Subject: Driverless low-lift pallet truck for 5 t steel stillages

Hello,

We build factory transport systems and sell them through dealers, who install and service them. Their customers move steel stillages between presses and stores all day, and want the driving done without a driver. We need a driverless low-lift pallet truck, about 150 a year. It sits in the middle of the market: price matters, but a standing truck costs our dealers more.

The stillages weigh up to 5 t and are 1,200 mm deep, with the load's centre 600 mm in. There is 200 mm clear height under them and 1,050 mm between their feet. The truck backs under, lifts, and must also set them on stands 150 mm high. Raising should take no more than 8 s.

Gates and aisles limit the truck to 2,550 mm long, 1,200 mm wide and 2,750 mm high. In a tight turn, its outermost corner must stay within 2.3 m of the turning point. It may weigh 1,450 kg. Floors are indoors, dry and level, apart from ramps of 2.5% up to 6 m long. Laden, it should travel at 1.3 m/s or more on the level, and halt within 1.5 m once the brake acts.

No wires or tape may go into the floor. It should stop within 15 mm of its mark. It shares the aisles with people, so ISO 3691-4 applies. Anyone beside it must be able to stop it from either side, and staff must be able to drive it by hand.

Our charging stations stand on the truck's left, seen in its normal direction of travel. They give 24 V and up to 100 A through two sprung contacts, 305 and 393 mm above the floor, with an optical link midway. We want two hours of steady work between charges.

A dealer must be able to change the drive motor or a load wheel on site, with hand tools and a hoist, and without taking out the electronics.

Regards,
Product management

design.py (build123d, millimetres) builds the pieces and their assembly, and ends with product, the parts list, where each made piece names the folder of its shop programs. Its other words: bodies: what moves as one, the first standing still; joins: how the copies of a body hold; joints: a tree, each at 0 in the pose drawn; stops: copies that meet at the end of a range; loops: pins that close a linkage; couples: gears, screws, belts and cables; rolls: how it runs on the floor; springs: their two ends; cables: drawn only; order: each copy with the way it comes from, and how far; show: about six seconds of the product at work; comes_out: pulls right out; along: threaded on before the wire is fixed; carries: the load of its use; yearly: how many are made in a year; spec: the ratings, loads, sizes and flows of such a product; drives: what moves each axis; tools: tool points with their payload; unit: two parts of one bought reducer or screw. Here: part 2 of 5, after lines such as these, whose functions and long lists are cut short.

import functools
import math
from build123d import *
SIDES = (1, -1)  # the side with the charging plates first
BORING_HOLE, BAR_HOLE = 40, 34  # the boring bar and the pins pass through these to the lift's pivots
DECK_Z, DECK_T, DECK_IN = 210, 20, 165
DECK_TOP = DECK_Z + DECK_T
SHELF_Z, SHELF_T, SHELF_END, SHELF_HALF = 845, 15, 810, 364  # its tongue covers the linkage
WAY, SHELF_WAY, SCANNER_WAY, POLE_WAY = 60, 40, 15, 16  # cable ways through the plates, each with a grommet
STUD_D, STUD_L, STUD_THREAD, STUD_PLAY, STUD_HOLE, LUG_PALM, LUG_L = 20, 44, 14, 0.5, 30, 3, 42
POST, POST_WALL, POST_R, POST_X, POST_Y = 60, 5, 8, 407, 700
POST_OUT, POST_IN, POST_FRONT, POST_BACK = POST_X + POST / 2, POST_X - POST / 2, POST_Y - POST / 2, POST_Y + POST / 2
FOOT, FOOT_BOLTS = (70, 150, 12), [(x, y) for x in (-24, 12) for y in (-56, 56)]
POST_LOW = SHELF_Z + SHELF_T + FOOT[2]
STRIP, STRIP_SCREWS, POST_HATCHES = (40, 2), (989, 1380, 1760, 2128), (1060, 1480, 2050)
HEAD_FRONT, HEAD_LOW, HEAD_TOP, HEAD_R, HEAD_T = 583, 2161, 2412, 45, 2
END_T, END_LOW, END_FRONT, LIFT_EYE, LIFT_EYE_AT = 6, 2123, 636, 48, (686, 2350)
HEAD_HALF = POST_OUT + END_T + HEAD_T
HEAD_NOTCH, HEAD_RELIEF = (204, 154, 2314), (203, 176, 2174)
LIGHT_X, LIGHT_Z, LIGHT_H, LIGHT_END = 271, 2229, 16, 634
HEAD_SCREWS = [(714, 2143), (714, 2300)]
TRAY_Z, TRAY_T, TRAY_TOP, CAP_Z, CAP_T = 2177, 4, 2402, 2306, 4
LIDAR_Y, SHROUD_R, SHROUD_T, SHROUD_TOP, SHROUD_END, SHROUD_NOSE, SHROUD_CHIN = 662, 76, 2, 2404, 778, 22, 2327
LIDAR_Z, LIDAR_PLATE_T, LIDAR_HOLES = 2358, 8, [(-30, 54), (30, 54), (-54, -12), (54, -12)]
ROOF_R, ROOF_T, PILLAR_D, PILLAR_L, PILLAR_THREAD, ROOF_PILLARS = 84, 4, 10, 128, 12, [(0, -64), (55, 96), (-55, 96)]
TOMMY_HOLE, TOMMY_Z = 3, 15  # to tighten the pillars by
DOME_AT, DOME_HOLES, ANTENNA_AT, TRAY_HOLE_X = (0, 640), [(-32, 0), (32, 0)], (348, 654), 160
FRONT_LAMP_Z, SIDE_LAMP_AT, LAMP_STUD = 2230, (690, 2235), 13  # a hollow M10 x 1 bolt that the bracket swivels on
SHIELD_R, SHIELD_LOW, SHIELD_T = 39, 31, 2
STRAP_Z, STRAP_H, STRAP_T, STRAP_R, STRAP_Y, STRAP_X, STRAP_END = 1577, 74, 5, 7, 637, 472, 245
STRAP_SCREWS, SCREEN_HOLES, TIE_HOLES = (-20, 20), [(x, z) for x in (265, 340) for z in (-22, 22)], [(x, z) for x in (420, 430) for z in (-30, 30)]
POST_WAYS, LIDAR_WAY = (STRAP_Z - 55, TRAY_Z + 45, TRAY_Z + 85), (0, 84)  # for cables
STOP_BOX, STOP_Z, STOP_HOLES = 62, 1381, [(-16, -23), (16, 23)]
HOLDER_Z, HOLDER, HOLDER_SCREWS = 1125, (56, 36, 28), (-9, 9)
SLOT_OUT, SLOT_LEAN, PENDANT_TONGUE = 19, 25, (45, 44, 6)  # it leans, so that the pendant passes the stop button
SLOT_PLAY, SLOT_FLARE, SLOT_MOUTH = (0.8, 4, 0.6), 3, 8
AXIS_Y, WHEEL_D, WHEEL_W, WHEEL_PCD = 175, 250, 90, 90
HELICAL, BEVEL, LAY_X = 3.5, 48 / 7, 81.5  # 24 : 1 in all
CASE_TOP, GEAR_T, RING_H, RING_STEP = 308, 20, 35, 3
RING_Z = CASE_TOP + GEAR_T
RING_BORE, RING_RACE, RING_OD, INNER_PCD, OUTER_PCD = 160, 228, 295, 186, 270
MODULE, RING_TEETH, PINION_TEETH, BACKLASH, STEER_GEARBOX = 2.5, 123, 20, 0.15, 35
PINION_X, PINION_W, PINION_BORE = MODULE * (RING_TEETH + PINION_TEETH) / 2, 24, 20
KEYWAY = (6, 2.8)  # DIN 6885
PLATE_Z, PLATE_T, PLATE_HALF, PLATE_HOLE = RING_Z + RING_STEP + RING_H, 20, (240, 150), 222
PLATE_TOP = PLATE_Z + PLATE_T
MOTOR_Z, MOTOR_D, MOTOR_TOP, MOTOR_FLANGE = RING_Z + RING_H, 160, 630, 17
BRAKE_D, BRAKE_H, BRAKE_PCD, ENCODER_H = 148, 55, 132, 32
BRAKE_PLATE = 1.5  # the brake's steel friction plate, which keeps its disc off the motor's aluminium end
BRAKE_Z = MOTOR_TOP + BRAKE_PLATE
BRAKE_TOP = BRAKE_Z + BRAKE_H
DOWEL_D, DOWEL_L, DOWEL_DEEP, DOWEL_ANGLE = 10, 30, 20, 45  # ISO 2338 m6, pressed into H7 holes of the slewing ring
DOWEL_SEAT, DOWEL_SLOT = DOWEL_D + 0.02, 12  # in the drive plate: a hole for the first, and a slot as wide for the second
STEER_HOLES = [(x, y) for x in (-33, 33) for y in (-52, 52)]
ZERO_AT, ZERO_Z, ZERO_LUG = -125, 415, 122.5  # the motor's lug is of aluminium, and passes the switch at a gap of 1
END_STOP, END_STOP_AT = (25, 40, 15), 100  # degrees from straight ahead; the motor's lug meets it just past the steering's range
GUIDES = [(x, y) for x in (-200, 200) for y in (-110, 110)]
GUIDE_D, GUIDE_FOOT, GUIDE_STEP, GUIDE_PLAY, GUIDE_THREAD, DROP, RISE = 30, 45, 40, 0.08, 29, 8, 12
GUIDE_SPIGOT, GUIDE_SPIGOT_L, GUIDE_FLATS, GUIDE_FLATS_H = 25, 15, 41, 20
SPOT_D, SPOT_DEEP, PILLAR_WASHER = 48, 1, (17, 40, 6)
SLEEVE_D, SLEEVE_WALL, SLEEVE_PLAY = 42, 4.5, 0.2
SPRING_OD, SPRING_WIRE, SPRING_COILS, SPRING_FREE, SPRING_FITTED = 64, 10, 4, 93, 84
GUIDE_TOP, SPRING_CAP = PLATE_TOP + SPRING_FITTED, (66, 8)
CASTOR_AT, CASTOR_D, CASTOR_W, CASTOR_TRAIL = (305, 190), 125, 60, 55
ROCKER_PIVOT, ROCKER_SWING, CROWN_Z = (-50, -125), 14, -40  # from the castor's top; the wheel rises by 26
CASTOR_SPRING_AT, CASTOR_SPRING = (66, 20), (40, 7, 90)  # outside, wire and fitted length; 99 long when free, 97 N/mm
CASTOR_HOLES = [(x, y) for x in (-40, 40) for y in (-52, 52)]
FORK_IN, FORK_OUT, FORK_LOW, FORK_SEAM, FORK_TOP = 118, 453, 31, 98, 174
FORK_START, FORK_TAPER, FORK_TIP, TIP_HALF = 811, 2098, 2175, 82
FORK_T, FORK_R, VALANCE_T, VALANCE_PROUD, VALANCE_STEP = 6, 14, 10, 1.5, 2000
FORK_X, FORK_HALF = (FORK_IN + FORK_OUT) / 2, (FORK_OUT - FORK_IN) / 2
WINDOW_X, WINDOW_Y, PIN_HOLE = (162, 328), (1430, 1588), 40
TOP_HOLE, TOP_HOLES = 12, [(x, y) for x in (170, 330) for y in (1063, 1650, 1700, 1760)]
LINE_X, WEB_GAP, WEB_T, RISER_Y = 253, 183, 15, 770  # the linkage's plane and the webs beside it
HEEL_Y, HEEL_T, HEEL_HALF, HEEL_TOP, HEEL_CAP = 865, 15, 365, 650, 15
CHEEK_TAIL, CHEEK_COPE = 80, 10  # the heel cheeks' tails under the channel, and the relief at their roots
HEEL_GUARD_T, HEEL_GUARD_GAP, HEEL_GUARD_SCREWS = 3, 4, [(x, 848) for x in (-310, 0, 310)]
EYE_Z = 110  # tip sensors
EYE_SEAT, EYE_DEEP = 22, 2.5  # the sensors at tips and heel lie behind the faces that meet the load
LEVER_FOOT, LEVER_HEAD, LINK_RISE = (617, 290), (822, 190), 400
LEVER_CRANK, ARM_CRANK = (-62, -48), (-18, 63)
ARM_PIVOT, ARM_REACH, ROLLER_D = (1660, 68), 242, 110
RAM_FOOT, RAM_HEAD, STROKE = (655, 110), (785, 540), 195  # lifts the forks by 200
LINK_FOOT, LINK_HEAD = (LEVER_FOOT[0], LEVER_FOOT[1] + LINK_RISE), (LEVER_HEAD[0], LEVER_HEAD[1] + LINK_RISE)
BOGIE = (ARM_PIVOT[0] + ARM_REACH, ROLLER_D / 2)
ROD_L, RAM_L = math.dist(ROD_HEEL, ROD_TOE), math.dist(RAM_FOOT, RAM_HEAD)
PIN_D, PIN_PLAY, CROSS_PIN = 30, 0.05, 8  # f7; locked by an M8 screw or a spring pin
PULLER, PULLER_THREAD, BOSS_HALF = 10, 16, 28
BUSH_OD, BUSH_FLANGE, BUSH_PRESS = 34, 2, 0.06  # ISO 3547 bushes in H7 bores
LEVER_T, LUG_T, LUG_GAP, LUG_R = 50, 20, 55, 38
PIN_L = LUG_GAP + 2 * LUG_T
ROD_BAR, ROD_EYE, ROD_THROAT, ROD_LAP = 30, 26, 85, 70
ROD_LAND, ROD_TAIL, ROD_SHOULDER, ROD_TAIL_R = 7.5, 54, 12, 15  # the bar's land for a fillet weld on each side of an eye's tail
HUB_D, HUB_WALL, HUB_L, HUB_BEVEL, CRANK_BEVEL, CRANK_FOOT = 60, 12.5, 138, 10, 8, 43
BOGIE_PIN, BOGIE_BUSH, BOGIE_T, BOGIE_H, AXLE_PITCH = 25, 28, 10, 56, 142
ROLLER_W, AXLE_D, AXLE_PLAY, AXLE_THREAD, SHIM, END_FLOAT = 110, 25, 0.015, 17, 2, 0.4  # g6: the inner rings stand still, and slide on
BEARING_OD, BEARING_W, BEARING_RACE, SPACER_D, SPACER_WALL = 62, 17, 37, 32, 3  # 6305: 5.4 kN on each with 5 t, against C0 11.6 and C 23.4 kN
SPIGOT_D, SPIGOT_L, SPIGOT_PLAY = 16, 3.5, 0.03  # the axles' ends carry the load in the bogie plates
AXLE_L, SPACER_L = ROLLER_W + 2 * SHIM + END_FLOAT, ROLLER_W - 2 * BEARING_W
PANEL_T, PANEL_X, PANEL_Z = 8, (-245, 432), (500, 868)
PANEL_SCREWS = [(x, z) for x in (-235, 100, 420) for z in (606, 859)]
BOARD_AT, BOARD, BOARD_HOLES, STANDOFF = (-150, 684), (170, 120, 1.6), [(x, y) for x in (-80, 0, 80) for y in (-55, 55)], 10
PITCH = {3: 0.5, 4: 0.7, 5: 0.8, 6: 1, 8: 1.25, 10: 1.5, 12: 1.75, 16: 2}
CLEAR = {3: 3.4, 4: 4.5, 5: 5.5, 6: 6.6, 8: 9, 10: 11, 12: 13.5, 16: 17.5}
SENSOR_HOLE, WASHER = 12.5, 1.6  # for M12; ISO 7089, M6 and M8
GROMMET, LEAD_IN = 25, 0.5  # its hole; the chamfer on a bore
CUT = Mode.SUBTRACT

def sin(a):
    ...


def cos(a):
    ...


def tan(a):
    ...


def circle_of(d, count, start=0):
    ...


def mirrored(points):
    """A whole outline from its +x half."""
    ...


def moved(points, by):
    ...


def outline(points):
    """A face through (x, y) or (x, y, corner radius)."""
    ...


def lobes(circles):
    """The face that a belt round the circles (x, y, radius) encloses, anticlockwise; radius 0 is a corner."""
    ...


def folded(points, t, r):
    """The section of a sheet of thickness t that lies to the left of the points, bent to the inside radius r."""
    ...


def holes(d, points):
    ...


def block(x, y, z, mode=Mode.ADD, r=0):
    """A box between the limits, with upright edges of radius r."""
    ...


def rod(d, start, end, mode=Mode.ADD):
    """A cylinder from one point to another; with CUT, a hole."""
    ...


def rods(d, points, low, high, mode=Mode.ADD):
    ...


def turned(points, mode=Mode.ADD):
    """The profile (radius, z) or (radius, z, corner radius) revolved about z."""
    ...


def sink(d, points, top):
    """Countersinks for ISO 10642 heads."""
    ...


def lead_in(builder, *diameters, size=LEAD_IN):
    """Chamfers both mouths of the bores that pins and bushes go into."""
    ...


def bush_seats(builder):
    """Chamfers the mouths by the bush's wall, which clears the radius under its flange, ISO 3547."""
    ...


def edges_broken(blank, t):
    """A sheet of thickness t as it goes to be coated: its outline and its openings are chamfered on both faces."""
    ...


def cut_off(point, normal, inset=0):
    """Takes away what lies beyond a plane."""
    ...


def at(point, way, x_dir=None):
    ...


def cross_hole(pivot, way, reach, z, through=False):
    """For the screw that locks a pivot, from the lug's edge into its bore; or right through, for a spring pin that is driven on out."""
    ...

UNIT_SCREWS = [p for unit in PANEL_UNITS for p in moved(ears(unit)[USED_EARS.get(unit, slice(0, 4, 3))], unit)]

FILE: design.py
def make_electronics_plate():
    """It leads the drives' heat into the bulkhead"""
    (x0, x1), (z0, z1) = PANEL_X, PANEL_Z
    with BuildPart() as plate:
        with BuildSketch():
            add(outline([(x0, z0, 5), (x1, z0, 5), (x1, z1, 5), (x0, z1, 5)]))
            holes(CLEAR[6], PANEL_SCREWS)
            holes(5, UNIT_SCREWS)
            holes(3, moved(BOARD_HOLES, BOARD_AT))
        extrude(amount=PANEL_T)
    return plate.part


def make_control_board():
    """Coil and lamp drivers and sensor inputs"""
    wide, high, t = BOARD
    with BuildPart() as board:
        block((-wide / 2, wide / 2), (-high / 2, high / 2), (0, t))
        rods(3.2, BOARD_HOLES, 0, t, CUT)
    return board.part


# ================================================================ gantry
def post(near):
    """Stands on z = 0; +x is its outer face on the near side, -x on the far side."""
    half, out = POST / 2, 1 if near else -1
    z = lambda height: height - POST_LOW
    outer = lambda d, y, height: rod(d, (out * (half - POST_WALL), y, z(height)), (out * half, y, z(height)), CUT)
    with BuildPart() as tube:
        with BuildSketch():
            RectangleRounded(POST, POST, POST_R)
            RectangleRounded(POST - 2 * POST_WALL, POST - 2 * POST_WALL, POST_R - POST_WALL, mode=CUT)
        extrude(amount=z(CAP_Z))
        for d, heights in ((5, STRIP_SCREWS), (24, POST_HATCHES)):  # hatches to pull the cables through
            for height in heights:
                rod(d, (0, -half, z(height)), (0, POST_WALL - half, z(height)), CUT)
        for height in (*POST_WAYS, STOP_Z):
            rod(GROMMET, (-out * half, 0, z(height)), (-out * (half - POST_WALL), 0, z(height)), CUT)
        for dz in STRAP_SCREWS:
            rod(5, (0, half - POST_WALL, z(STRAP_Z + dz)), (0, half, z(STRAP_Z + dz)), CUT)
        for y, dz in STOP_HOLES:
            outer(4, out * y, STOP_Z + dz)
        outer(15, 0, STOP_Z)
        outer(10, SIDE_LAMP_AT[0] - POST_Y, SIDE_LAMP_AT[1])  # tapped in one with the end plate
        if near:
            for dz in HOLDER_SCREWS:
                outer(4, 0, HOLDER_Z + dz)
    return tube.part


def make_near_post():
    return post(True)


def make_far_post():
    return post(False)


def make_post_foot():
    wide, long, t = FOOT
    with BuildPart() as foot:
        block((POST / 2 - wide, POST / 2), (-long / 2, long / 2), (0, t), r=4)
        rods(CLEAR[12], FOOT_BOLTS, 0, t, CUT)
        rods(SHELF_WAY + 4, [(-4, 0)], 0, t, CUT)
    return foot.part


def post_strip_blank():
    wide, t = STRIP
    with BuildPart() as strip:
        with BuildSketch():
            add(outline(mirrored([(wide / 2, STRIP_SCREWS[0] - 85, 2), (wide / 2, TRAY_Z - 12, 2)])))
            holes(CLEAR[5], [(0, z) for z in STRIP_SCREWS])
        extrude(amount=t)
    return strip.part


def make_post_strip():
    return edges_broken(post_strip_blank(), STRIP[1])


def make_end_plate():
    """With the eye that the truck is slung by."""
    with BuildPart() as plate:
        with BuildSketch():
            add(outline([(POST_FRONT + 4, END_LOW + 2), (POST_BACK, END_LOW + 2), (POST_BACK, TRAY_TOP, 4), (END_FRONT + 6, TRAY_TOP, 4), (END_FRONT + 6, TRAY_Z - 12)]))
            holes(LIFT_EYE, [LIFT_EYE_AT])
            holes(4, HEAD_SCREWS)
            holes(10, [SIDE_LAMP_AT])
        extrude(amount=END_T)
    return plate.part


def header_tray_blank():
    """Floor and back of the header, between the posts."""
    with BuildPart() as tray:
        extrude(Plane.YZ * folded([(HEAD_FRONT + HEAD_T + 1.5, TRAY_Z), (POST_BACK, TRAY_Z), (POST_BACK, CAP_Z)], TRAY_T, TRAY_T), POST_IN, both=True)
        for side in SIDES:  # ears that close the floor in front of the posts
            ear = [(POST_IN, POST_FRONT - 1), (POST_OUT - 1, POST_FRONT - 1), (POST_OUT - 1, HEAD_FRONT + HEAD_T + 1.5, HEAD_R - 4), (POST_IN, HEAD_FRONT + HEAD_T + 1.5)]
            extrude(Pos(0, 0, TRAY_Z) * outline([(side * p[0], *p[1:]) for p in ear]), TRAY_T)
        low, high = TRAY_Z, TRAY_Z + TRAY_T
        rods(30, [(side * TRAY_HOLE_X, DOME_AT[1]) for side in SIDES], low, high, CUT)
        rods(SENSOR_HOLE, [(side * ANTENNA_AT[0], ANTENNA_AT[1]) for side in SIDES], low, high, CUT)
        rods(16, [DOME_AT], low, high, CUT)
        rods(4, moved(DOME_HOLES, DOME_AT), low, high, CUT)
    return tray.part


def make_header_tray():
    return edges_broken(header_tray_blank(), TRAY_T)


def header_cap_blank():
    """Closes posts and header, and carries the lidar's shroud"""
    front = HEAD_FRONT + HEAD_T + 0.5
    with BuildPart() as cap:
        with BuildSketch():
            add(outline(mirrored([(POST_OUT, front, HEAD_R - 4), (POST_OUT, POST_BACK), (SHROUD_R + 8, POST_BACK, 5), (SHROUD_R + 8, SHROUD_END + 4, 5)])))
            holes(30, [(0, LIDAR_Y + 60)])
        extrude(amount=CAP_T)
    return cap.part


def make_header_cap():
    return edges_broken(header_cap_blank(), CAP_T)


def header_back_blank():
    with BuildPart() as back:
        with BuildSketch():
            Rectangle(POST_OUT - SHROUD_R, TRAY_TOP - CAP_Z - CAP_T)
        extrude(amount=TRAY_T)
    return back.part


def make_header_back():
    return edges_broken(header_back_blank(), TRAY_T)


def header_cover_blank():
    (wide, narrow, low), (foot, head, high) = HEAD_NOTCH, HEAD_RELIEF
    with BuildPart() as cover:
        extrude(Pos(0, 0, END_LOW) * folded([(-HEAD_HALF, POST_BACK - 4), (-HEAD_HALF, HEAD_FRONT), (HEAD_HALF, HEAD_FRONT), (HEAD_HALF, POST_BACK - 4)], HEAD_T, HEAD_R - HEAD_T), HEAD_TOP - END_LOW)
        flank = [(HEAD_FRONT - 1, HEAD_LOW), (POST_FRONT - 14, HEAD_LOW, 10), (POST_FRONT + 2, END_LOW, 8), (POST_BACK, END_LOW), (POST_BACK, low + 2), (END_FRONT + 14, low + 12, 12), (END_FRONT + 12, HEAD_TOP), (HEAD_FRONT - 1, HEAD_TOP)]
        extrude(Plane.YZ * outline(flank), HEAD_HALF, both=True, mode=Mode.INTERSECT)
        with BuildSketch(Plane.XZ.offset(-HEAD_FRONT)):
            add(outline(mirrored([(wide, HEAD_TOP), (narrow, low, 10)])))
            add(outline(mirrored([(foot, HEAD_LOW), (head, high, 10)])))
            with Locations((0, FRONT_LAMP_Z)):
                Circle(CLEAR[10] / 2)
        extrude(amount=-HEAD_T, mode=CUT)
        for side in SIDES:
            block(sorted((side * LIGHT_X, side * HEAD_HALF)), (HEAD_FRONT, LIGHT_END), (LIGHT_Z - LIGHT_H / 2, LIGHT_Z + LIGHT_H / 2), CUT)
        rod(CLEAR[10], (0, *SIDE_LAMP_AT), (HEAD_HALF, *SIDE_LAMP_AT), CUT)
        for place in HEAD_SCREWS:
            rod(CLEAR[4], (-HEAD_HALF, *place), (HEAD_HALF, *place), CUT)
    return cover.part


def make_header_cover():
    return edges_broken(header_cover_blank(), HEAD_T)


def make_lamp_shield():
    with BuildPart() as shield:
        with BuildSketch():
            Circle(SHIELD_R)
            Rectangle(2 * SHIELD_R, 2 * SHIELD_R, align=(Align.CENTER, Align.MAX), mode=CUT)
            Rectangle(2 * SHIELD_R, SHIELD_LOW, align=(Align.CENTER, Align.MAX))
            holes(CLEAR[10], [(0, 0)])
        extrude(amount=SHIELD_T)
    return shield.part


def make_lidar_shroud():
    """About the middle of its round front; stands on z = 0."""
    high, back, r = SHROUD_TOP - CAP_Z - CAP_T, SHROUD_END - LIDAR_Y, SHROUD_R
    with BuildPart() as shroud:
        extrude(folded([(-r, back), (-r, -r), (r, -r), (r, back)], SHROUD_T, r - SHROUD_T - SHROUD_NOSE / 2), high)
        with BuildSketch(Plane.YZ):
            with Locations((54, high - 24)):
                RectangleRounded(64, 26, 4)
            with Locations((54, 24), (54, 38)):
                SlotOverall(44, 7)
        extrude(amount=r, both=True, mode=CUT)
        block((-r, r), (-r, 0), (0, SHROUD_CHIN - CAP_Z - CAP_T), CUT)
        for side in SIDES:  # slanted vents in the round front
            for angle in (12, 32, 52):
                with BuildSketch(Plane((side * SHROUD_NOSE / 2, -SHROUD_NOSE / 2, high - 52), (side * sin(angle), cos(angle), 0), (side * cos(angle), -sin(angle), 0))):
                    SlotOverall(20, 6, rotation=55 * side)
                extrude(amount=r, mode=CUT)
    return shroud.part


def make_lidar_plate():
    r = SHROUD_R - SHROUD_T
    with BuildPart() as plate:
        with BuildSketch():
            add(outline(mirrored([(r, -r, r - SHROUD_NOSE / 2), (r, SHROUD_END - LIDAR_Y)])))
            holes(5, LIDAR_HOLES + ROOF_PILLARS)
            holes(GROMMET, [LIDAR_WAY])
        extrude(amount=LIDAR_PLATE_T)
    return plate.part


def make_lidar_roof():
    x, y = ROOF_PILLARS[1]
    with BuildPart() as roof:
        with BuildSketch():
            add(lobes([(0, -2, ROOF_R), (x + 6, y + 16, 6), (-x - 6, y + 16, 6)]))
            holes(CLEAR[5], ROOF_PILLARS)
        extrude(amount=ROOF_T)
    return roof.part


def tapped_ends(d, core, length, depth, both=True):
    """A tapped hole in the ends of a piece that stands on z = 0, drilled three pitches deeper."""
    for end, way in ((length, -1), (0, 1))[:1 + both]:
        drilled = depth + 3 * PITCH[d]
        turned([(0, end), (d / 2, end), (d / 2, end + way * depth), (core / 2, end + way * depth), (core / 2, end + way * drilled), (0, end + way * (drilled + 0.3 * core))], CUT)


def round_bar(d, length, edge, low=0):
    turned(moved([(0, 0), (d / 2 - edge, 0), (d / 2, edge), (d / 2, length - edge), (d / 2 - edge, length), (0, length)], (0, low)))


def make_roof_pillar():
    with BuildPart() as pillar:
        r, stud = PILLAR_D / 2, LIDAR_PLATE_T + 2  # M5, with a relief at the shoulder
        turned([(0, -stud), (2, -stud), (2.5, 0.5 - stud), (2.5, -1.5), (1.9, -1.5), (1.9, 0), (r, 0), (r, PILLAR_L - 0.5), (r - 0.5, PILLAR_L), (0, PILLAR_L)])
        tapped_ends(5, 4.2, PILLAR_L, PILLAR_THREAD, both=False)
        rod(TOMMY_HOLE, (-r, 0, TOMMY_Z), (r, 0, TOMMY_Z), CUT)
    return pillar.part


def make_screen_strap():
    with BuildPart() as strap:
        line = [(STRAP_END, STRAP_Y), (STRAP_X, STRAP_Y), (STRAP_X, POST_BACK + STRAP_T), (POST_IN + 14, POST_BACK + STRAP_T)]
        extrude(folded(line, STRAP_T, STRAP_R), STRAP_H / 2, both=True)
        rod(30, (STRAP_X - STRAP_T, POST_Y - 6, 0), (STRAP_X, POST_Y - 6, 0), CUT)
        for x, z in SCREEN_HOLES + TIE_HOLES:
            rod(CLEAR[4], (x, STRAP_Y, z), (x, STRAP_Y + STRAP_T, z), CUT)
        for z in STRAP_SCREWS:
            rod(CLEAR[5], (POST_X, POST_BACK, z), (POST_X, POST_BACK + STRAP_T, z), CUT)
    return strap.part


def make_pendant_holder():
    """Lies on z = 0, with y up; the pendant's tongue slides into its slot."""
    wide, high, deep = HOLDER
    slot = [size + play for size, play in zip(PENDANT_TONGUE, SLOT_PLAY)]
    with BuildPart() as holder:
        block((-wide / 2, wide / 2), (-high / 2, high / 2), (0, deep), r=3)
        with Locations(Pos(0, high / 2, SLOT_OUT) * Rot(SLOT_LEAN, 0, 0)):
            Box(*slot, mode=CUT)
        for down, flare in ((0, SLOT_FLARE), (SLOT_MOUTH, 0)):  # a flared mouth
            with BuildSketch(Plane((0, high / 2 - down, SLOT_OUT - down * tan(SLOT_LEAN)), x_dir=(1, 0, 0), z_dir=(0, 1, 0))):
                Rectangle(slot[0] + 2 * flare, slot[2] / cos(SLOT_LEAN) + 2 * flare)
        loft(ruled=True, mode=CUT)
        block((-14, 14), (-high / 2, high / 2), (4, deep), CUT)
        rods(CLEAR[4], [(0, y) for y in HOLDER_SCREWS], 0, 4, CUT)
    return holder.part


# ================================================================ fork frame weldment
WEB_X = (LINE_X - WEB_GAP / 2 - WEB_T, LINE_X + WEB_GAP / 2)
UNDER_TOP = FORK_TOP - FORK_T
FLAT_HALF = FORK_HALF - FORK_R - FORK_T


def fork_channel(side):
    """About the fork's own centre line."""
    line = side * (LINE_X - FORK_X)
    with BuildPart() as channel:
        section = folded([(FORK_HALF, FORK_SEAM), (FORK_HALF, FORK_TOP), (-FORK_HALF, FORK_TOP), (-FORK_HALF, FORK_SEAM)], FORK_T, FORK_R)
        extrude(Plane.XZ.offset(-FORK_TAPER) * section, FORK_TAPER - FORK_START)
        extrude(Pos(0, 0, UNDER_TOP) * outline(mirrored([(FLAT_HALF - 1, FORK_TAPER), (TIP_HALF, FORK_TIP, 20)])), FORK_T)
        reach = WEB_GAP / 2 + WEB_T
        block((line - reach, line + reach), (FORK_START, HEEL_Y), (UNDER_TOP, FORK_TOP), CUT)  # the webs rise through it
        block(sorted(side * (x - FORK_X) for x in WINDOW_X), WINDOW_Y, (UNDER_TOP, FORK_TOP), CUT, r=6)
        rods(TOP_HOLE, [(side * (x - FORK_X), y) for x, y in TOP_HOLES], UNDER_TOP, FORK_TOP, CUT)
    return channel.part


def make_near_fork():
    return edges_broken(fork_channel(1), FORK_T)


def make_far_fork():
    return edges_broken(fork_channel(-1), FORK_T)


def fork_valance_blank():
    with BuildPart() as valance:
        with BuildSketch():
            add(outline([(FORK_START, FORK_LOW), (VALANCE_STEP, FORK_LOW), (VALANCE_STEP + 8, FORK_LOW + 4), (FORK_TAPER, FORK_LOW + 4), (FORK_TAPER, FORK_SEAM), (FORK_START, FORK_SEAM)]))
            holes(PIN_HOLE, [ARM_PIVOT])
        extrude(amount=VALANCE_T)
    return valance.part


def make_fork_valance():
    return edges_broken(fork_valance_blank(), VALANCE_T)


def fork_nose_blank():
    """Closes the tip under the channel's top."""
    rake = (FORK_TIP - FORK_TAPER) / (FLAT_HALF - 1 - TIP_HALF)
    end = FORK_HALF - VALANCE_T - 3
    with BuildPart() as nose:
        extrude(Pos(0, 0, FORK_LOW + 4) * folded(mirrored([(end, FORK_TIP - rake * (end - TIP_HALF)), (TIP_HALF, FORK_TIP)]), FORK_T, FORK_R), UNDER_TOP - FORK_LOW - 4)
        for side in SIDES:  # clear of the channel's bends
            leg = Vector(side, -rake).normalized()
            corner = Vector(side * end, FORK_TIP - rake * (end - TIP_HALF), UNDER_TOP)
            cut_off(corner - leg * 12, leg + Vector(0, 0, 1))
        rod(16.5, (0, FORK_TIP - FORK_T, EYE_Z), (0, FORK_TIP, EYE_Z), CUT)
    return nose.part


def make_fork_nose():
    with BuildPart() as nose:
        add(edges_broken(fork_nose_blank(), FORK_T))
        rod(EYE_SEAT, (0, FORK_TIP - EYE_DEEP, EYE_Z), (0, FORK_TIP, EYE_Z), CUT)
    return nose.part


def make_fork_end():
    """Closes the fork's heel outside the webs."""
    flank = FORK_OUT + VALANCE_PROUD - VALANCE_T
    with BuildPart() as end:
        extrude(outline([(WEB_X[1] + WEB_T, FORK_LOW), (flank, FORK_LOW), (flank, FORK_SEAM), (FORK_OUT - FORK_T, FORK_SEAM), (FORK_OUT - FORK_T, UNDER_TOP, FORK_R), (WEB_X[1] + WEB_T, UNDER_TOP)]), FORK_T)
    return end.part


def fork_web_blank():
    """Runs the length of the fork and rises at the heel"""
    top = HEEL_TOP - HEEL_CAP
    with BuildPart() as web:
        with BuildSketch():
            add(outline([(FORK_START, FORK_LOW), (VALANCE_STEP, FORK_LOW), (FORK_TAPER - 50, FORK_LOW + 20), (FORK_TAPER - 50, UNDER_TOP), (HEEL_Y, UNDER_TOP), (HEEL_Y, top), (RISER_Y + 15, top, 10), (RISER_Y, LEVER_HEAD[1] - 5, 30), (FORK_START, 110, 30)]))
            holes(PIN_D, [ARM_PIVOT])
            holes(BAR_HOLE, [LEVER_HEAD, LINK_HEAD, RAM_HEAD])
        extrude(amount=WEB_T)
        lead_in(web, PIN_D)
    return web.part


def make_fork_web():
    return edges_broken(fork_web_blank(), WEB_T)


def make_pin_boss():
    """Welded to the outer web. It takes the arm pin's lock screw, so that the web stays whole under the pivot"""
    with BuildPart() as boss:
        with BuildSketch():
            RectangleRounded(2 * BOSS_HALF, 2 * BOSS_HALF, 12)
            holes(PIN_D, [(0, 0)])
        extrude(amount=LUG_T)
        lead_in(boss, PIN_D)
        cross_hole((0, 0), (0, -1), BOSS_HALF, LUG_T / 2)
    return boss.part


LOAD_EYE = (85, 300)


def heel_plate_blank():
    bridge = FORK_IN - VALANCE_PROUD - 2
    with BuildPart() as heel:
        with BuildSketch():
            add(outline(mirrored([(bridge, FORK_LOW + 30), (bridge, FORK_TOP), (HEEL_HALF, FORK_TOP), (HEEL_HALF, HEEL_TOP, 12)])))
            holes(16.5, [LOAD_EYE])
        extrude(amount=HEEL_T)
    return heel.part


def make_heel_plate():
    with BuildPart() as heel:
        add(edges_broken(heel_plate_blank(), HEEL_T))
        rods(EYE_SEAT, [LOAD_EYE], 0, EYE_DEEP, CUT)
    return heel.part


def make_heel_cap():
    with BuildPart() as cap:
        block((-HEEL_HALF + 6, HEEL_HALF - 6), (FORK_START + 4, HEEL_Y), (0, HEEL_CAP))
        rods(6, HEEL_GUARD_SCREWS, 0, HEEL_CAP, CUT)
    return cap.part


def heel_guard_blank():
    """It closes the linkage's room above the heel. Its facets follow the lift's arc, 4 to 8 mm behind the shelf's edge"""
    swing, reach, rise = math.dist(LEVER_FOOT, LEVER_HEAD), LEVER_HEAD[0] - LEVER_FOOT[0], LEVER_FOOT[1] - LEVER_HEAD[1]
    middle = SHELF_Z + SHELF_T / 2 - rise
    behind = lambda z: (SHELF_END + HEEL_GUARD_GAP + reach - math.sqrt(swing**2 - (abs(z - middle) + SHELF_T / 2)**2), z)
    line = [*map(behind, (SHELF_Z + SHELF_T - 4, middle + rise / 3, middle - rise / 3, HEEL_TOP)), (HEEL_Y, HEEL_TOP)]
    with BuildPart() as guard:
        extrude(Plane.YZ * folded(line, HEEL_GUARD_T, HEEL_GUARD_T), SHELF_HALF, both=True)
        rods(CLEAR[6], HEEL_GUARD_SCREWS, HEEL_TOP, HEEL_TOP + HEEL_GUARD_T, CUT)
    return guard.part


def make_heel_guard():
    return edges_broken(heel_guard_blank(), HEEL_GUARD_T)


def make_heel_cheek():
    """Four of them carry the levers' and the links' heads. Their tails lead the levers' pull into the channels"""
    front, low, tail = LEVER_HEAD[0] - LUG_R, LEVER_HEAD[1] - 31, HEEL_Y + CHEEK_TAIL
    with BuildPart() as cheek:
        with BuildSketch():
            add(outline([(front, low, 24), (tail, low), (tail, UNDER_TOP), (HEEL_Y, UNDER_TOP), (HEEL_Y, HEEL_TOP - HEEL_CAP), (front, HEEL_TOP - HEEL_CAP, 24)]))
            holes(CHEEK_COPE, [(HEEL_Y, UNDER_TOP + CHEEK_COPE / 2)])
            holes(PIN_D, [LEVER_HEAD, LINK_HEAD])
            holes(BAR_HOLE, [RAM_HEAD])
        extrude(amount=LUG_T)
        lead_in(cheek, PIN_D)
        for pivot in (LEVER_HEAD, LINK_HEAD):
            cross_hole(pivot, (-1, 0), LUG_R, LUG_T / 2)
    return cheek.part


def make_ram_lug():
    y, z = RAM_HEAD
    with BuildPart() as lug:
        with BuildSketch():
            add(outline([(y - LUG_R, z - 36, 25), (y + 40, z - 36, 20), (HEEL_Y - 15, z - 160), (HEEL_Y, z - 160), (HEEL_Y, HEEL_TOP - HEEL_CAP), (FORK_START, HEEL_TOP - HEEL_CAP), (y - LUG_R, z + 35, 25)]))
            holes(PIN_D, [RAM_HEAD])
            holes(BAR_HOLE, [LINK_HEAD])
        extrude(amount=LUG_T)
        lead_in(lug, PIN_D)
        cross_hole(RAM_HEAD, (-1, 0), LUG_R, LUG_T / 2)
    return lug.part

# ================================================================ lift linkage
LEVER_ARM = (LEVER_HEAD[0] - LEVER_FOOT[0], LEVER_HEAD[1] - LEVER_FOOT[1])
LEVER_BORES = [(0, 0), (LEVER_ARM[0] + LEVER_CRANK[0], LEVER_ARM[1] + LEVER_CRANK[1]), LEVER_ARM]
ARM_END = (ARM_REACH, BOGIE[1] - ARM_PIVOT[1])
AXLES, AXLE_OVERALL = [(-AXLE_PITCH / 2, 0), (AXLE_PITCH / 2, 0)], AXLE_L + 2 * SPIGOT_L


def make_lever():
    with BuildPart() as lever:
        with BuildSketch():
            add(lobes([(*bore, r) for bore, r in zip(LEVER_BORES, (34, 30, 31))]))
            holes(BUSH_OD, LEVER_BORES)
        extrude(amount=LEVER_T)
        bush_seats(lever)
    return lever.part


def make_link():
    with BuildPart() as link:
        with BuildSketch():
            add(lobes([(0, 0, 30), (*LEVER_ARM, 30)]))
            holes(BUSH_OD, [(0, 0), LEVER_ARM])
        extrude(amount=LEVER_T)
        bush_seats(link)
    return link.part


def make_rod_bar():
    with BuildPart() as bar:
        block((-ROD_L / 2 + ROD_THROAT, ROD_L / 2 - ROD_THROAT), (-ROD_BAR / 2, ROD_BAR / 2), (-LUG_GAP / 2, LUG_GAP / 2))
    return bar.part


def make_rod_eye():
    """Its tail is narrower than the bar and is welded all round, so that no bead stands above the bar"""
    half, end = ROD_BAR / 2, ROD_THROAT + ROD_LAP
    flank = [(42, half), (end - ROD_TAIL - ROD_SHOULDER, half), (end - ROD_TAIL, half - ROD_LAND, ROD_TAIL_R), (end, half - ROD_LAND)]
    with BuildPart() as eye:
        with BuildSketch():
            add(lobes([(0, 0, ROD_EYE), (42, -half, 0), (42, half, 0)]))
            add(outline([*((x, -y, *r) for x, y, *r in flank), *reversed(flank)]))
            holes(PIN_D, [(0, 0)])
        extrude(amount=LUG_T)
        lead_in(eye, PIN_D)
        cross_hole((0, 0), (0, -1), ROD_EYE, LUG_T / 2, through=True)
    return eye.part


def arm_cheek_blank():
    with BuildPart() as cheek:
        with BuildSketch():
            add(lobes([(0, 0, 36), (*ARM_END, 27)]))
            holes(BUSH_OD, [(0, 0)])
            holes(BOGIE_PIN, [ARM_END])
        extrude(amount=LUG_T)
        bush_seats(cheek)
        lead_in(cheek, BOGIE_PIN)
        cross_hole(ARM_END, (0, -1), 30, LUG_T / 2, through=True)
    return cheek.part


def make_arm_cheek():
    return edges_broken(arm_cheek_blank(), LUG_T)


def make_arm_hub():
    """Bevelled for the welds to its cheeks."""
    with BuildPart() as hub:
        Cylinder(HUB_D / 2, HUB_L)
        chamfer(hub.edges().filter_by(GeomType.CIRCLE), HUB_BEVEL)
        Cylinder(HUB_D / 2 - HUB_WALL, HUB_L, mode=CUT)
    return hub.part


def crank_blank():
    lean = math.degrees(math.atan2(-ARM_CRANK[0], ARM_CRANK[1]))
    foot = lambda x: (x * cos(lean), x * sin(lean), 0)
    with BuildPart() as crank:
        with BuildSketch():
            add(lobes([(*ARM_CRANK, 27), foot(-CRANK_FOOT), foot(CRANK_FOOT)]))
            holes(HUB_D, [(0, 0)])
            holes(BUSH_OD, [ARM_CRANK])
        extrude(amount=LEVER_T)
        bush_seats(crank)
    return crank.part


def make_arm_crank():
    """Sits on the hub like a saddle. Its welds lie flush in bevels, since the rod's eyes pass close to the hub on both faces."""
    r = HUB_D / 2
    with BuildPart() as crank:
        add(crank_blank())
        turned([(0, 0), (r + CRANK_BEVEL, 0), (r, CRANK_BEVEL), (0, CRANK_BEVEL)], CUT)
        turned([(0, LEVER_T), (r + CRANK_BEVEL, LEVER_T), (r, LEVER_T - CRANK_BEVEL), (0, LEVER_T - CRANK_BEVEL)], CUT)
    return crank.part


def make_bogie_plate():
    with BuildPart() as plate:
        with BuildSketch():
            SlotCenterToCenter(AXLE_PITCH, BOGIE_H)
            holes(BOGIE_BUSH, [(0, 0)])
            holes(SPIGOT_D, AXLES)
        extrude(amount=BOGIE_T)
        inside, outside = plate.edges().filter_by(GeomType.CIRCLE).filter_by(lambda edge: round(2 * edge.radius, 2) == BOGIE_BUSH).sort_by(Axis.Z)
        chamfer(inside, LEAD_IN)
        chamfer(outside, (BOGIE_BUSH - BOGIE_PIN) / 2)  # clears the radius under the bush's flange, ISO 3547
        sink(10, AXLES, BOGIE_T)
    return plate.part


def make_roller_axle():
    with BuildPart() as axle:
        round_bar(SPIGOT_D - SPIGOT_PLAY, AXLE_OVERALL, LEAD_IN)
        round_bar(AXLE_D - AXLE_PLAY, AXLE_L, LEAD_IN, SPIGOT_L)
        tapped_ends(10, 8.5, AXLE_OVERALL, AXLE_THREAD)
    return axle.part


def make_roller_spacer():
    """Between the inner rings, so that no end load passes through the balls."""
    with BuildPart() as spacer:
        rods(SPACER_D, [(0, 0)], 0, SPACER_L)
        rods(SPACER_D - 2 * SPACER_WALL, [(0, 0)], 0, SPACER_L, CUT)
    return spacer.part


def pivot_pin(d, length, puller=False):
    """Hardened and ground, with a cross hole near one end, and a thread to draw it by in the other."""
    with BuildPart() as pin:
        round_bar(d - PIN_PLAY, length, 1.5)
        rod(CROSS_PIN, (-d, 0, LUG_T / 2), (d, 0, LUG_T / 2), CUT)
        if puller:
            tapped_ends(PULLER, 8.5, length, PULLER_THREAD, both=False)
    return pin.part


ARM_PIN_L, BOGIE_PIN_L = WEB_GAP + 2 * WEB_T + LUG_T, HUB_L + 2 * LUG_T


def make_link_pin():
    """Its cross hole is tapped."""
    return pivot_pin(PIN_D, PIN_L, puller=True)


def make_rod_pin():
    return pivot_pin(PIN_D, PIN_L)


def make_arm_pin():
    """Its cross hole is tapped."""
    return pivot_pin(PIN_D, ARM_PIN_L)


def make_bogie_pin():
    return pivot_pin(BOGIE_PIN, BOGIE_PIN_L)


# ================================================================ drive unit's own pieces
INNER_BOLTS, OUTER_BOLTS = circle_of(INNER_PCD, 8, 22.5), circle_of(OUTER_PCD, 8, 22.5)
DOWELS = circle_of(OUTER_PCD, 2, DOWEL_ANGLE)
ZERO_SCREWS = [(ZERO_AT - 32, y) for y in (-14, 14)]
STEER_NOSE = 40


def spur(teeth):
    """An involute outline, 20 degrees, with a tooth on +x."""
    pitch = MODULE * teeth / 2
    base, root, tip = pitch * cos(20), pitch - 1.25 * MODULE, pitch + MODULE
    involute = lambda r: math.degrees(math.tan(math.acos(min(base / r, 1))) - math.acos(min(base / r, 1)))
    half = lambda r: 90 / teeth - math.degrees(BACKLASH / 4 / pitch) + involute(pitch) - involute(r)
    start = max(base, root)
    spot = lambda k, r, way: (r * cos(360 * k / teeth + way * half(r)), r * sin(360 * k / teeth + way * half(r)))
    edges = []
    for k in range(teeth):
        for way in SIDES:
            edges.append(Edge.make_three_point_arc(*(spot(k, r, way) for r in (start, pitch, tip))))
            if start > root:
                edges.append(Edge.make_line(spot(k, root, way), spot(k, start, way)))
        edges += [Edge.make_line(spot(k, tip, -1), spot(k, tip, 1)), Edge.make_line(spot(k, root, 1), spot(k + 1, root, -1))]
    return Face(Wire(edges))


def make_ring_gear():
    with BuildPart() as gear:
        extrude(spur(RING_TEETH), GEAR_T, dir=(0, 0, 1))
        rods(RING_BORE, [(0, 0)], 0, GEAR_T, CUT)
        rods(CLEAR[10], INNER_BOLTS, 0, GEAR_T, CUT)
    return gear.part


def make_pinion():
    with BuildPart() as pinion:
        extrude(spur(PINION_TEETH), PINION_W, dir=(0, 0, 1))
        rods(PINION_BORE, [(0, 0)], 0, PINION_W, CUT)
        block((0, PINION_BORE / 2 + KEYWAY[1]), (-KEYWAY[0] / 2, KEYWAY[0] / 2), (0, PINION_W), CUT)
    return pinion.part


def drive_plate_blank():
    x, y = PLATE_HALF
    with BuildPart() as plate:
        with BuildSketch():
            add(outline(mirrored([(x, -y, 35), (x, y, 35)])))
            holes(PLATE_HOLE, [(0, 0)])
            holes(CLEAR[10], OUTER_BOLTS)
            holes(DOWEL_SEAT, DOWELS[:1])
            holes(SLEEVE_D + SLEEVE_PLAY, GUIDES)
            holes(STEER_NOSE, [(PINION_X, 0)])
            holes(8, moved(STEER_HOLES, (PINION_X, 0)))
            holes(6, ZERO_SCREWS)
        extrude(amount=PLATE_T)
        lead_in(plate, STEER_NOSE, DOWEL_SEAT)
    return plate.part


def make_drive_plate():
    """Two dowels place the slewing ring, and a reamed seat the steering motor, which fixes the pinion's mesh.
    The second dowel's slot points at the first, and takes up 1 mm either way in their distance."""
    with BuildPart() as plate:
        add(drive_plate_blank())
        with BuildSketch():
            with Locations(DOWELS[1]):
                SlotOverall(DOWEL_SLOT, DOWEL_SEAT, rotation=DOWEL_ANGLE)
        extrude(amount=PLATE_T, mode=CUT)
        chamfer(plate.faces().sort_by(Axis.Z)[0].inner_wires().sort_by_distance((*DOWELS[1], 0))[0].edges(), LEAD_IN)
    return plate.part


def make_steering_stop():
    wide, high, t = END_STOP
    with BuildPart() as stop:
        extrude(outline([(0, 0), (wide, 0), (wide, high, 8), (0, high)]), t)
    return stop.part


GUIDE_LOW = DECK_TOP - SPOT_DEEP - GUIDE_SPIGOT_L
GUIDE_L, GUIDE_SHOULDER = GUIDE_TOP - GUIDE_LOW, DECK_TOP + GUIDE_STEP - GUIDE_LOW
SLEEVE_LOW, SLEEVE_TOP = DECK_TOP + GUIDE_STEP + DROP + BUSH_FLANGE, GUIDE_TOP - RISE - BUSH_FLANGE
SLEEVE_L = SLEEVE_TOP - SLEEVE_LOW


def make_guide_pillar():
    """Its spigot places it in the deck, its flats hold it while the screws are tightened, and the sleeve comes down on its shoulder."""
    spigot, foot, top = (GUIDE_SPIGOT - SPIGOT_PLAY) / 2, GUIDE_FOOT / 2, (GUIDE_D - GUIDE_PLAY) / 2
    seat, step = GUIDE_SPIGOT_L, GUIDE_SHOULDER
    with BuildPart() as pillar:
        turned([(0, 0), (spigot - 1, 0), (spigot, 1), (spigot, seat), (foot - 1, seat), (foot, seat + 1), (foot, step - 1), (foot - 1, step), (top, step), (top, GUIDE_L - 1), (top - 1, GUIDE_L), (0, GUIDE_L)])
        for side in SIDES:
            block((-foot, foot), sorted((side * GUIDE_FLATS / 2, side * GUIDE_FOOT)), (seat, seat + GUIDE_FLATS_H), CUT)
        tapped_ends(16, 14, GUIDE_L, GUIDE_THREAD)
    return pillar.part


def make_guide_sleeve():
    """Welded into the drive plate from below. Its bushes lie half as far apart as the floor is from them, so that traction doesn't jam it."""
    with BuildPart() as sleeve:
        rods(SLEEVE_D, [(0, 0)], 0, SLEEVE_L)
        rods(BUSH_OD, [(0, 0)], 0, SLEEVE_L, CUT)
        bush_seats(sleeve)
    return sleeve.part


def make_drive_spring():
    with BuildPart() as spring:
        rods(SPRING_OD, [(0, 0)], 0, SPRING_FITTED)
        rods(SPRING_OD - 2 * SPRING_WIRE, [(0, 0)], 0, SPRING_FITTED, CUT)
    return spring.part


def make_spring_cap():
    with BuildPart() as cap:
        rods(SPRING_CAP[0], [(0, 0)], 0, SPRING_CAP[1])
        rods(CLEAR[16], [(0, 0)], 0, SPRING_CAP[1], CUT)
    return cap.part


def make_zero_bracket():
    """Holds the switch that finds the steering's zero; slotted for setting."""
    t, high = 3, ZERO_Z - PLATE_TOP
    with BuildPart() as bracket:
        extrude(Plane.XZ * folded([(-45, 0), (0, 0), (0, high + 18)], t, t), 26, both=True)
        with BuildSketch():
            with Locations(*moved(ZERO_SCREWS, (-ZERO_AT, 0))):
                SlotOverall(12, CLEAR[6])
        extrude(amount=t, mode=CUT)
        rod(SENSOR_HOLE, (-t, 0, high), (0, 0, high), CUT)
    return bracket.part


# ================================================================ standard parts
def hexagon(across, low, high, mode=Mode.ADD):
    extrude(Pos(0, 0, low) * outline(circle_of(across / cos(30), 6)), high - low, mode=mode)


def shank(d, length):
    tip = min(0.12 * d, 0.6)
    return [(0, -length), (d / 2 - tip, -length), (d / 2, tip - length)]


@functools.cache
def make_screw(kind, d, length):
    with BuildPart() as screw:
        if kind == "ISO4762":
            head, key = {3: (5.5, 2.5), 4: (7, 3), 5: (8.5, 4), 6: (10, 5), 8: (13, 6), 10: (16, 8), 12: (18, 10), 16: (24, 14)}[d]
            turned([*shank(d, length), (d / 2, 0), (head / 2, 0), (head / 2, 0.9 * d), (head / 2 - 0.09 * d, d), (0, d)])
            hexagon(key, 0.45 * d, d, CUT)
        elif kind == "ISO7380":
            head, key = {4: (7.6, 2.5), 5: (9.5, 3), 6: (10.5, 4), 8: (14, 5)}[d]
            turned([*shank(d, length), (d / 2, 0), (head / 2, 0), (head / 2, 0.08 * d), (0.45 * head, 0.22 * d), (0.38 * d, 0.55 * d), (0, 0.55 * d)])
            hexagon(key, 0.22 * d, d, CUT)
        elif kind == "ISO10642":
            turned([*shank(d, length), (d / 2, -0.62 * d), (1.12 * d, 0), (0, 0)])
            hexagon({5: 3, 6: 4, 8: 5, 10: 6}[d], -0.44 * d, 0, CUT)
        else:  # ISO4017
            turned([*shank(d, length), (d / 2, 0), (0, 0)])
            hexagon({8: 13, 10: 16, 12: 18, 16: 24}[d], 0, {8: 5.3, 10: 6.4, 12: 7.5, 16: 10}[d])
    return screw.part


@functools.cache
def make_nut(d, across, high):
    with BuildPart() as nut:
        hexagon(across, 0, high)
        rods(d, [(0, 0)], 0, high, CUT)
    return nut.part


def make_grommet(d, t, blind=False):
    """Pushed into a wall from z = 0 to t"""
    bore, hole, rim = d / 2 - 2.5, d / 2, d / 2 + 2
    with BuildPart() as grommet:
        turned([(bore, -2), (rim, -2, 1), (rim, 0), (hole, 0), (hole, t), (hole + 0.8, t), (hole - 0.5, t + 3), (bore, t + 3)])
        if blind:
            rods(2 * bore, [(0, 0)], -2, 0)
    return grommet.part


def make_dowel():
    with BuildPart() as dowel:
        round_bar(DOWEL_D, DOWEL_L, 1)
    return dowel.part


def make_cable_lug():
    """Its palm lies on z = 0, its barrel runs along x."""
    with BuildPart() as lug:
        extrude(lobes([(0, 0, 8.5), (18, -6, 0), (18, 6, 0)]), LUG_PALM)
        rod(12.5, (17, 0, 6.25), (LUG_L, 0, 6.25))
        rods(8.4, [(0, 0)], 0, LUG_PALM, CUT)
    return lug.part


@functools.cache
def make_ring(bore, outside, high):
    """A washer, a shim, a round nut or a bearing's ring."""
    with BuildPart() as ring:
        rods(outside, [(0, 0)], 0, high)
        rods(bore, [(0, 0)], 0, high, CUT)
    return ring.part


@functools.cache
def make_bush(bore, outside, length, flange):
    wall, seat = (outside - bore) / 2, (outside + BUSH_PRESS) / 2
    with BuildPart() as bush:
        turned([(bore / 2, wall - length), (seat - 0.4, wall - length), (seat, wall - length + 1), (seat, 0), (flange / 2, 0), (flange / 2, wall), (bore / 2, wall, 0.9 * wall)])
    return bush.part


def make_spring_pin():
    """As fitted; it is 8.5 across when free."""
    with BuildPart() as pin:
        turned([(2.5, 0), (3.25, 0), (4, -1.8), (4, -48.2), (3.25, -50), (2.5, -50)])
        block((-0.48, 0.48), (-5, 0), (-50, 0), CUT)
    return pin.part


def make_standoff():
    with BuildPart() as standoff:
        hexagon(5.5, 0, STANDOFF)
        rods(3, [(0, 0)], -6, 0)
        rods(3, [(0, 0)], STANDOFF - 7, STANDOFF, CUT)
    return standoff.part


# ================================================================ bought drive units, about the steering axis on the floor
AXLE_Z = WHEEL_D / 2
WHEEL_BOLTS, BRAKE_BOLTS, ENCODER_SCREWS = circle_of(WHEEL_PCD, 6), circle_of(BRAKE_PCD, 3, 90), circle_of(66, 2)
ON_AXLE = at((0, 0, AXLE_Z), (-1, 0, 0), (0, 1, 0))  # z runs out through the wheel's open side


def make_drive_tyre():
    with BuildPart() as tyre:
        turned([(100, -WHEEL_W / 2), (WHEEL_D / 2, -WHEEL_W / 2, 8), (WHEEL_D / 2, WHEEL_W / 2, 8), (100, WHEEL_W / 2)])
    return tyre.part


def make_drive_wheel():
    with BuildPart() as wheel:
        turned([(25, -24), (88, -24, 6), (90, -WHEEL_W / 2), (100, -WHEEL_W / 2), (100, WHEEL_W / 2), (90, WHEEL_W / 2), (86, -8, 8), (25, -8)])
        rods(CLEAR[12], WHEEL_BOLTS, -24, -8, CUT)
    return wheel.part


def make_gearbox_output():
    """Wheel flange, shaft and crown wheel."""
    with BuildPart() as output:
        turned([(0, -12), (24.95, -12), (24.95, -24), (60, -24), (60, -39), (22.5, -39), (22.5, -56), (85, -56), (85, -68), (62, -68), (58, -64), (22.5, -64), (22.5, -114), (0, -114)])
        rods(12, WHEEL_BOLTS, -39, -24, CUT)
    return output.part


def make_gearbox_layshaft():
    """Helical wheel above, bevel pinion below."""
    with BuildPart() as shaft:
        turned([(0, 188), (11, 188), (13, 209), (11, 209), (11, 264), (63, 264), (63, 284), (11, 284), (11, 296), (0, 296)])
    return shaft.part


def keyed(d, low, high, mode=Mode.ADD, play=0):
    """A shaft end with its 6 mm key, or the bore for it."""
    rods(d + play, [(0, 0)], low, high, mode)
    block((0, d / 2 + 2.5 + 6 * play), (-3, 3), (low, high), mode)


def make_gearbox_input():
    with BuildPart() as pinion:
        turned([(0, 264), (18, 264), (18, 286), (17, 286), (17, 340), (0, 340)])
        keyed(20, 305, 340, CUT, 0.02)
    return pinion.part


def make_gearbox_case():
    with BuildPart() as case:
        rod(190, (48, 0, AXLE_Z), (122, 0, AXLE_Z))
        rod(80, (39.5, 0, AXLE_Z), (48, 0, AXLE_Z))
        block((48, 122), (-62, 62), (AXLE_Z, 256), r=15)
        extrude(Pos(0, 0, 256) * lobes([(0, 0, 108), (LAY_X, 0, 69)]), CASE_TOP - 256)
        rods(RING_BORE - 0.1, [(0, 0)], CASE_TOP, RING_Z + 17)
        rod(16, (122, 0, 60), (127, 0, 60))  # drain plug
        rod(16, (122, 0, 225), (130, 0, 225))  # filler and breather
        rod(176, (55.5, 0, AXLE_Z), (100, 0, AXLE_Z), CUT)  # oil room
        rod(45.1, (39.5, 0, AXLE_Z), (114.2, 0, AXLE_Z), CUT)
        rods(22.1, [(LAY_X, 0)], 200, 296.2, CUT)
        rods(128, [(LAY_X, 0)], 263.8, 285, CUT)
        rods(38, [(0, 0)], 263.8, 286.2, CUT)
        rods(34.1, [(0, 0)], 286, RING_Z + 17, CUT)
        rods(10, INNER_BOLTS, CASE_TOP - 21, CASE_TOP, CUT)
    return case.part


def make_slewing_inner():
    with BuildPart() as ring:
        turned([(RING_BORE / 2, 0), (RING_RACE / 2 - 1, 0), (RING_RACE / 2 - 1, 12), (RING_RACE / 2 + 5, 19), (RING_RACE / 2 - 1, 26), (RING_RACE / 2 - 1, RING_H), (RING_BORE / 2, RING_H)])
        rods(CLEAR[10], INNER_BOLTS, 0, RING_H, CUT)
    return ring.part


def make_slewing_outer():
    low, high = RING_STEP, RING_STEP + RING_H
    with BuildPart() as ring:
        turned([(RING_OD / 2, low), (RING_RACE / 2 - 0.9, low), (RING_RACE / 2 - 0.9, 12), (RING_RACE / 2 + 5.1, 19), (RING_RACE / 2 - 0.9, 26), (RING_RACE / 2 - 0.9, high), (RING_OD / 2, high)])
        rods(10, OUTER_BOLTS, low, high, CUT)
        rods(DOWEL_D, DOWELS, high - DOWEL_DEEP, high, CUT)
    return ring.part


TERMINAL_Z, TERMINAL_Y, TERMINALS = 570, -97, (-21, 0, 21)  # U, V, W, with room for lugs of 35 mm2


def make_traction_stator():
    r, low = MOTOR_D / 2, MOTOR_Z + MOTOR_FLANGE
    with BuildPart() as motor:
        ribs = [p for z in range(440, 530, 20) for p in ((r - 3, z), (r - 3, z + 8), (r, z + 8), (r, z + 20))]
        turned([(10.05, MOTOR_Z - 12), (r - 0.05, MOTOR_Z - 12), (r - 0.05, MOTOR_Z), (106, MOTOR_Z), (106, low), (r, low), (r, 440), *ribs, (r, MOTOR_TOP, 6), (10.05, MOTOR_TOP), (10.05, 590), (70, 590), (70, 570), (45.5, 570), (45.5, 420), (70, 420), (70, 400), (10.05, 400)])
        block((TERMINALS[0] - 6, TERMINALS[-1] + 6), (-112, -r + 8), (TERMINAL_Z - 25, TERMINAL_Z + 25), r=6)
        rods(10, [(x, TERMINAL_Y) for x in TERMINALS], TERMINAL_Z + 25, TERMINAL_Z + 40)
        block((-ZERO_LUG, -r + 4), (-8, 8), (ZERO_Z - 10, ZERO_Z + 10))  # the zero switch sees this lug, and the end stops catch it
        rods(CLEAR[10], INNER_BOLTS, MOTOR_Z, low, CUT)
        rods(6, BRAKE_BOLTS, MOTOR_TOP - 16, MOTOR_TOP, CUT)
    return motor.part


def make_traction_rotor():
    with BuildPart() as rotor:
        turned([(0, 306), (10, 306), (10, 400.1), (15, 400.1), (15, 420), (45, 420), (45, 570), (15, 570), (15, 589.9), (10, 589.9), (10, BRAKE_Z + 28), (5, BRAKE_Z + 28), (5, BRAKE_TOP + 14), (0, BRAKE_TOP + 14)])
        keyed(20, 308, 338)
        keyed(20, BRAKE_Z + 1, BRAKE_Z + 25)
    return rotor.part


def make_brake_plate():
    """Clamped under the body's sleeves."""
    with BuildPart() as plate:
        turned([(22, 0), (BRAKE_D / 2, 0), (BRAKE_D / 2, BRAKE_PLATE), (22, BRAKE_PLATE)])
        rods(6.4, BRAKE_BOLTS, 0, BRAKE_PLATE, CUT)
    return plate.part


def make_brake_body():
    """Coil body and armature, on three sleeves."""
    r = BRAKE_D / 2
    with BuildPart() as body:
        turned([(22, 10), (r, 10), (r, 18), (r - 2, 18), (r - 2, 19), (r, 19), (r, BRAKE_H, 1.5), (22, BRAKE_H)])
        rods(11, BRAKE_BOLTS, 0, 10)
        rods(6.4, BRAKE_BOLTS, 0, BRAKE_H, CUT)
        rods(4, ENCODER_SCREWS, BRAKE_H - 10, BRAKE_H, CUT)
    return body.part


def make_brake_disc():
    with BuildPart() as disc:
        turned([(0, 0.1), (58, 0.1), (58, 9.9), (21, 9.9), (21, 25), (0, 25)])
        keyed(20, 0, 25, CUT, 0.02)
    return disc.part


def make_encoder_body():
    with BuildPart() as body:
        turned([(12, 0), (39, 0), (39, 4), (28, 4), (28, ENCODER_H, 3), (0, ENCODER_H), (0, 18), (12, 18)])
        rods(CLEAR[4], ENCODER_SCREWS, 0, 4, CUT)
    return body.part


def make_encoder_magnet():
    with BuildPart() as magnet:
        turned([(5.02, 2), (11, 2), (11, 17), (0, 17), (0, 14), (5.02, 14)])
    return magnet.part


STEER_BOX, STEER_MOTOR = 100, 150
PINION_Z = CASE_TOP - 2


def make_steering_case():
    """Stands on the drive plate, on z = 0: planetary gearbox, servo motor and absolute encoder."""
    nose, top = PINION_Z + PINION_W + 1 - PLATE_TOP, STEER_BOX + STEER_MOTOR
    with BuildPart() as case:
        rods(STEER_NOSE - 0.05, [(0, 0)], nose, 0)
        block((-42, 42), (-62, 62), (0, 12), r=8)
        rods(80, [(0, 0)], 12, STEER_BOX)
        block((-30, 30), (-30, 30), (STEER_BOX, top - 35), r=7)
        rods(56, [(0, 0)], top - 35, top)
        block((28, 44), (-14, 14), (top - 70, top - 42))  # plugs
        rods(CLEAR[8], STEER_HOLES, 0, 12, CUT)
        turned([(0, nose), (13.55, nose), (13.55, 14.9), (34, 14.9), (34, 80), (7.05, 80), (7.05, 119.9), (17, 119.9), (17, 195.1), (7.05, 195.1), (7.05, 210), (0, 210)], CUT)
    return case.part


def make_steering_output():
    low = PINION_Z - PLATE_TOP
    with BuildPart() as output:
        turned([(0, low + PINION_W), (13.5, low + PINION_W), (13.5, 15), (32, 15), (32, 60), (0, 60)])
        keyed(PINION_BORE - 0.02, low + 0.5, low + PINION_W)
        rods(8, [(0, 0)], low, low + 20, CUT)
    return output.part


def make_steering_rotor():
    with BuildPart() as rotor:
        turned([(0, 60.5), (7, 60.5), (7, 120), (16.5, 120), (16.5, 195), (7, 195), (7, 209), (0, 209)])
    return rotor.part


CASTOR_AXLE = CASTOR_D / 2 - DECK_Z


def make_castor_plate():
    """Its top lies on z = 0."""
    with BuildPart() as plate:
        block((-55, 55), (-68, 68), (-14, 0), r=10)
        turned([(0, -14), (46, -14), (46, -26), (16, -26), (16, -40), (24, -40), (24, -46), (0, -46)])  # race and king pin
        rods(12, CASTOR_HOLES, -14, 0, CUT)
    return plate.part


ROCKER_X, ROCKER_T, ROCKER_NOSE = CASTOR_W / 2 + 4, 10, (-86, -68, -113)  # its nose: from y, to y, and its top
SPRING_SEAT = CROWN_Z - CASTOR_SPRING[2]
CASTOR_SPRINGS = [(side * CASTOR_SPRING_AT[0], CASTOR_SPRING_AT[1]) for side in SIDES]


def make_castor_fork():
    """Its cross bar holds the rocker against the springs' preload, and the pins inside the springs end the stroke."""
    (y, z), (nose, neck, bar), (spring_x, spring_y) = ROCKER_PIVOT, ROCKER_NOSE, CASTOR_SPRING_AT
    leg, r = ROCKER_X + ROCKER_T + 0.5, CASTOR_SPRING[0] / 2
    with BuildPart() as fork:
        with BuildSketch(Plane.XY.offset(CROWN_Z)):
            add(outline(mirrored([(leg + 8, -52, 6), (leg + 8, spring_y - r - 8), (spring_x + r + 2, spring_y - r - 2, 8), (spring_x + r + 2, spring_y + r + 2, 12)])))
            holes(32.2, [(0, 0)])
        extrude(amount=13.9)
        for side in SIDES:
            shape = lobes([(-46, CROWN_Z, 0), (nose, bar + 12, 0), (nose, bar, 0), (y, z, 18), (-6, CROWN_Z, 0)])
            extrude(Plane.YZ.offset(side * (leg + 4)) * shape, 4, both=True)
            extrude(Plane.YZ.offset(side * (leg + 12)) * outline(moved(circle_of(26, 6), ROCKER_PIVOT)), 4, both=True)
        block((-leg, leg), (nose, neck), (bar, bar + 12))
        rod(16, (-leg, y, z), (leg, y, z))
        rods(20, CASTOR_SPRINGS, z + (spring_y + 12 - y) * sin(ROCKER_SWING), CROWN_Z)
    return fork.part


def make_castor_rocker():
    (y, z), (nose, _, bar), (spring_x, spring_y) = ROCKER_PIVOT, ROCKER_NOSE, CASTOR_SPRING_AT
    r = CASTOR_SPRING[0] / 2
    with BuildPart() as rocker:
        for side in SIDES:
            arm = outline([(nose, bar), (nose, z - 6, 4), (y, z - 18, 20), (CASTOR_TRAIL + 20, CASTOR_AXLE - 22, 18), (CASTOR_TRAIL + 20, CASTOR_AXLE + 18, 18), (y, bar)])
            extrude(Plane.YZ.offset(side * (ROCKER_X + ROCKER_T / 2)) * arm, ROCKER_T / 2, both=True)
            block(sorted((side * (ROCKER_X + ROCKER_T), side * (spring_x + r))), (spring_y - r, spring_y + r), (SPRING_SEAT - 12, SPRING_SEAT))
            rod(30, (side * (CASTOR_W / 2 + 0.2), CASTOR_TRAIL, CASTOR_AXLE), (side * ROCKER_X, CASTOR_TRAIL, CASTOR_AXLE))  # bushes, bolt head and nut
            extrude(Plane.YZ.offset(side * (ROCKER_X + ROCKER_T + 4)) * outline(moved(circle_of(22, 6), (CASTOR_TRAIL, CASTOR_AXLE))), 4, both=True)
        rods(24, CASTOR_SPRINGS, SPRING_SEAT, z)
        rod(20, (-ROCKER_X, CASTOR_TRAIL, CASTOR_AXLE), (ROCKER_X, CASTOR_TRAIL, CASTOR_AXLE))
        rod(24, (-ROCKER_X, y, z), (ROCKER_X, y, z))
        rod(16.1, (-spring_x, y, z), (spring_x, y, z), CUT)
    return rocker.part
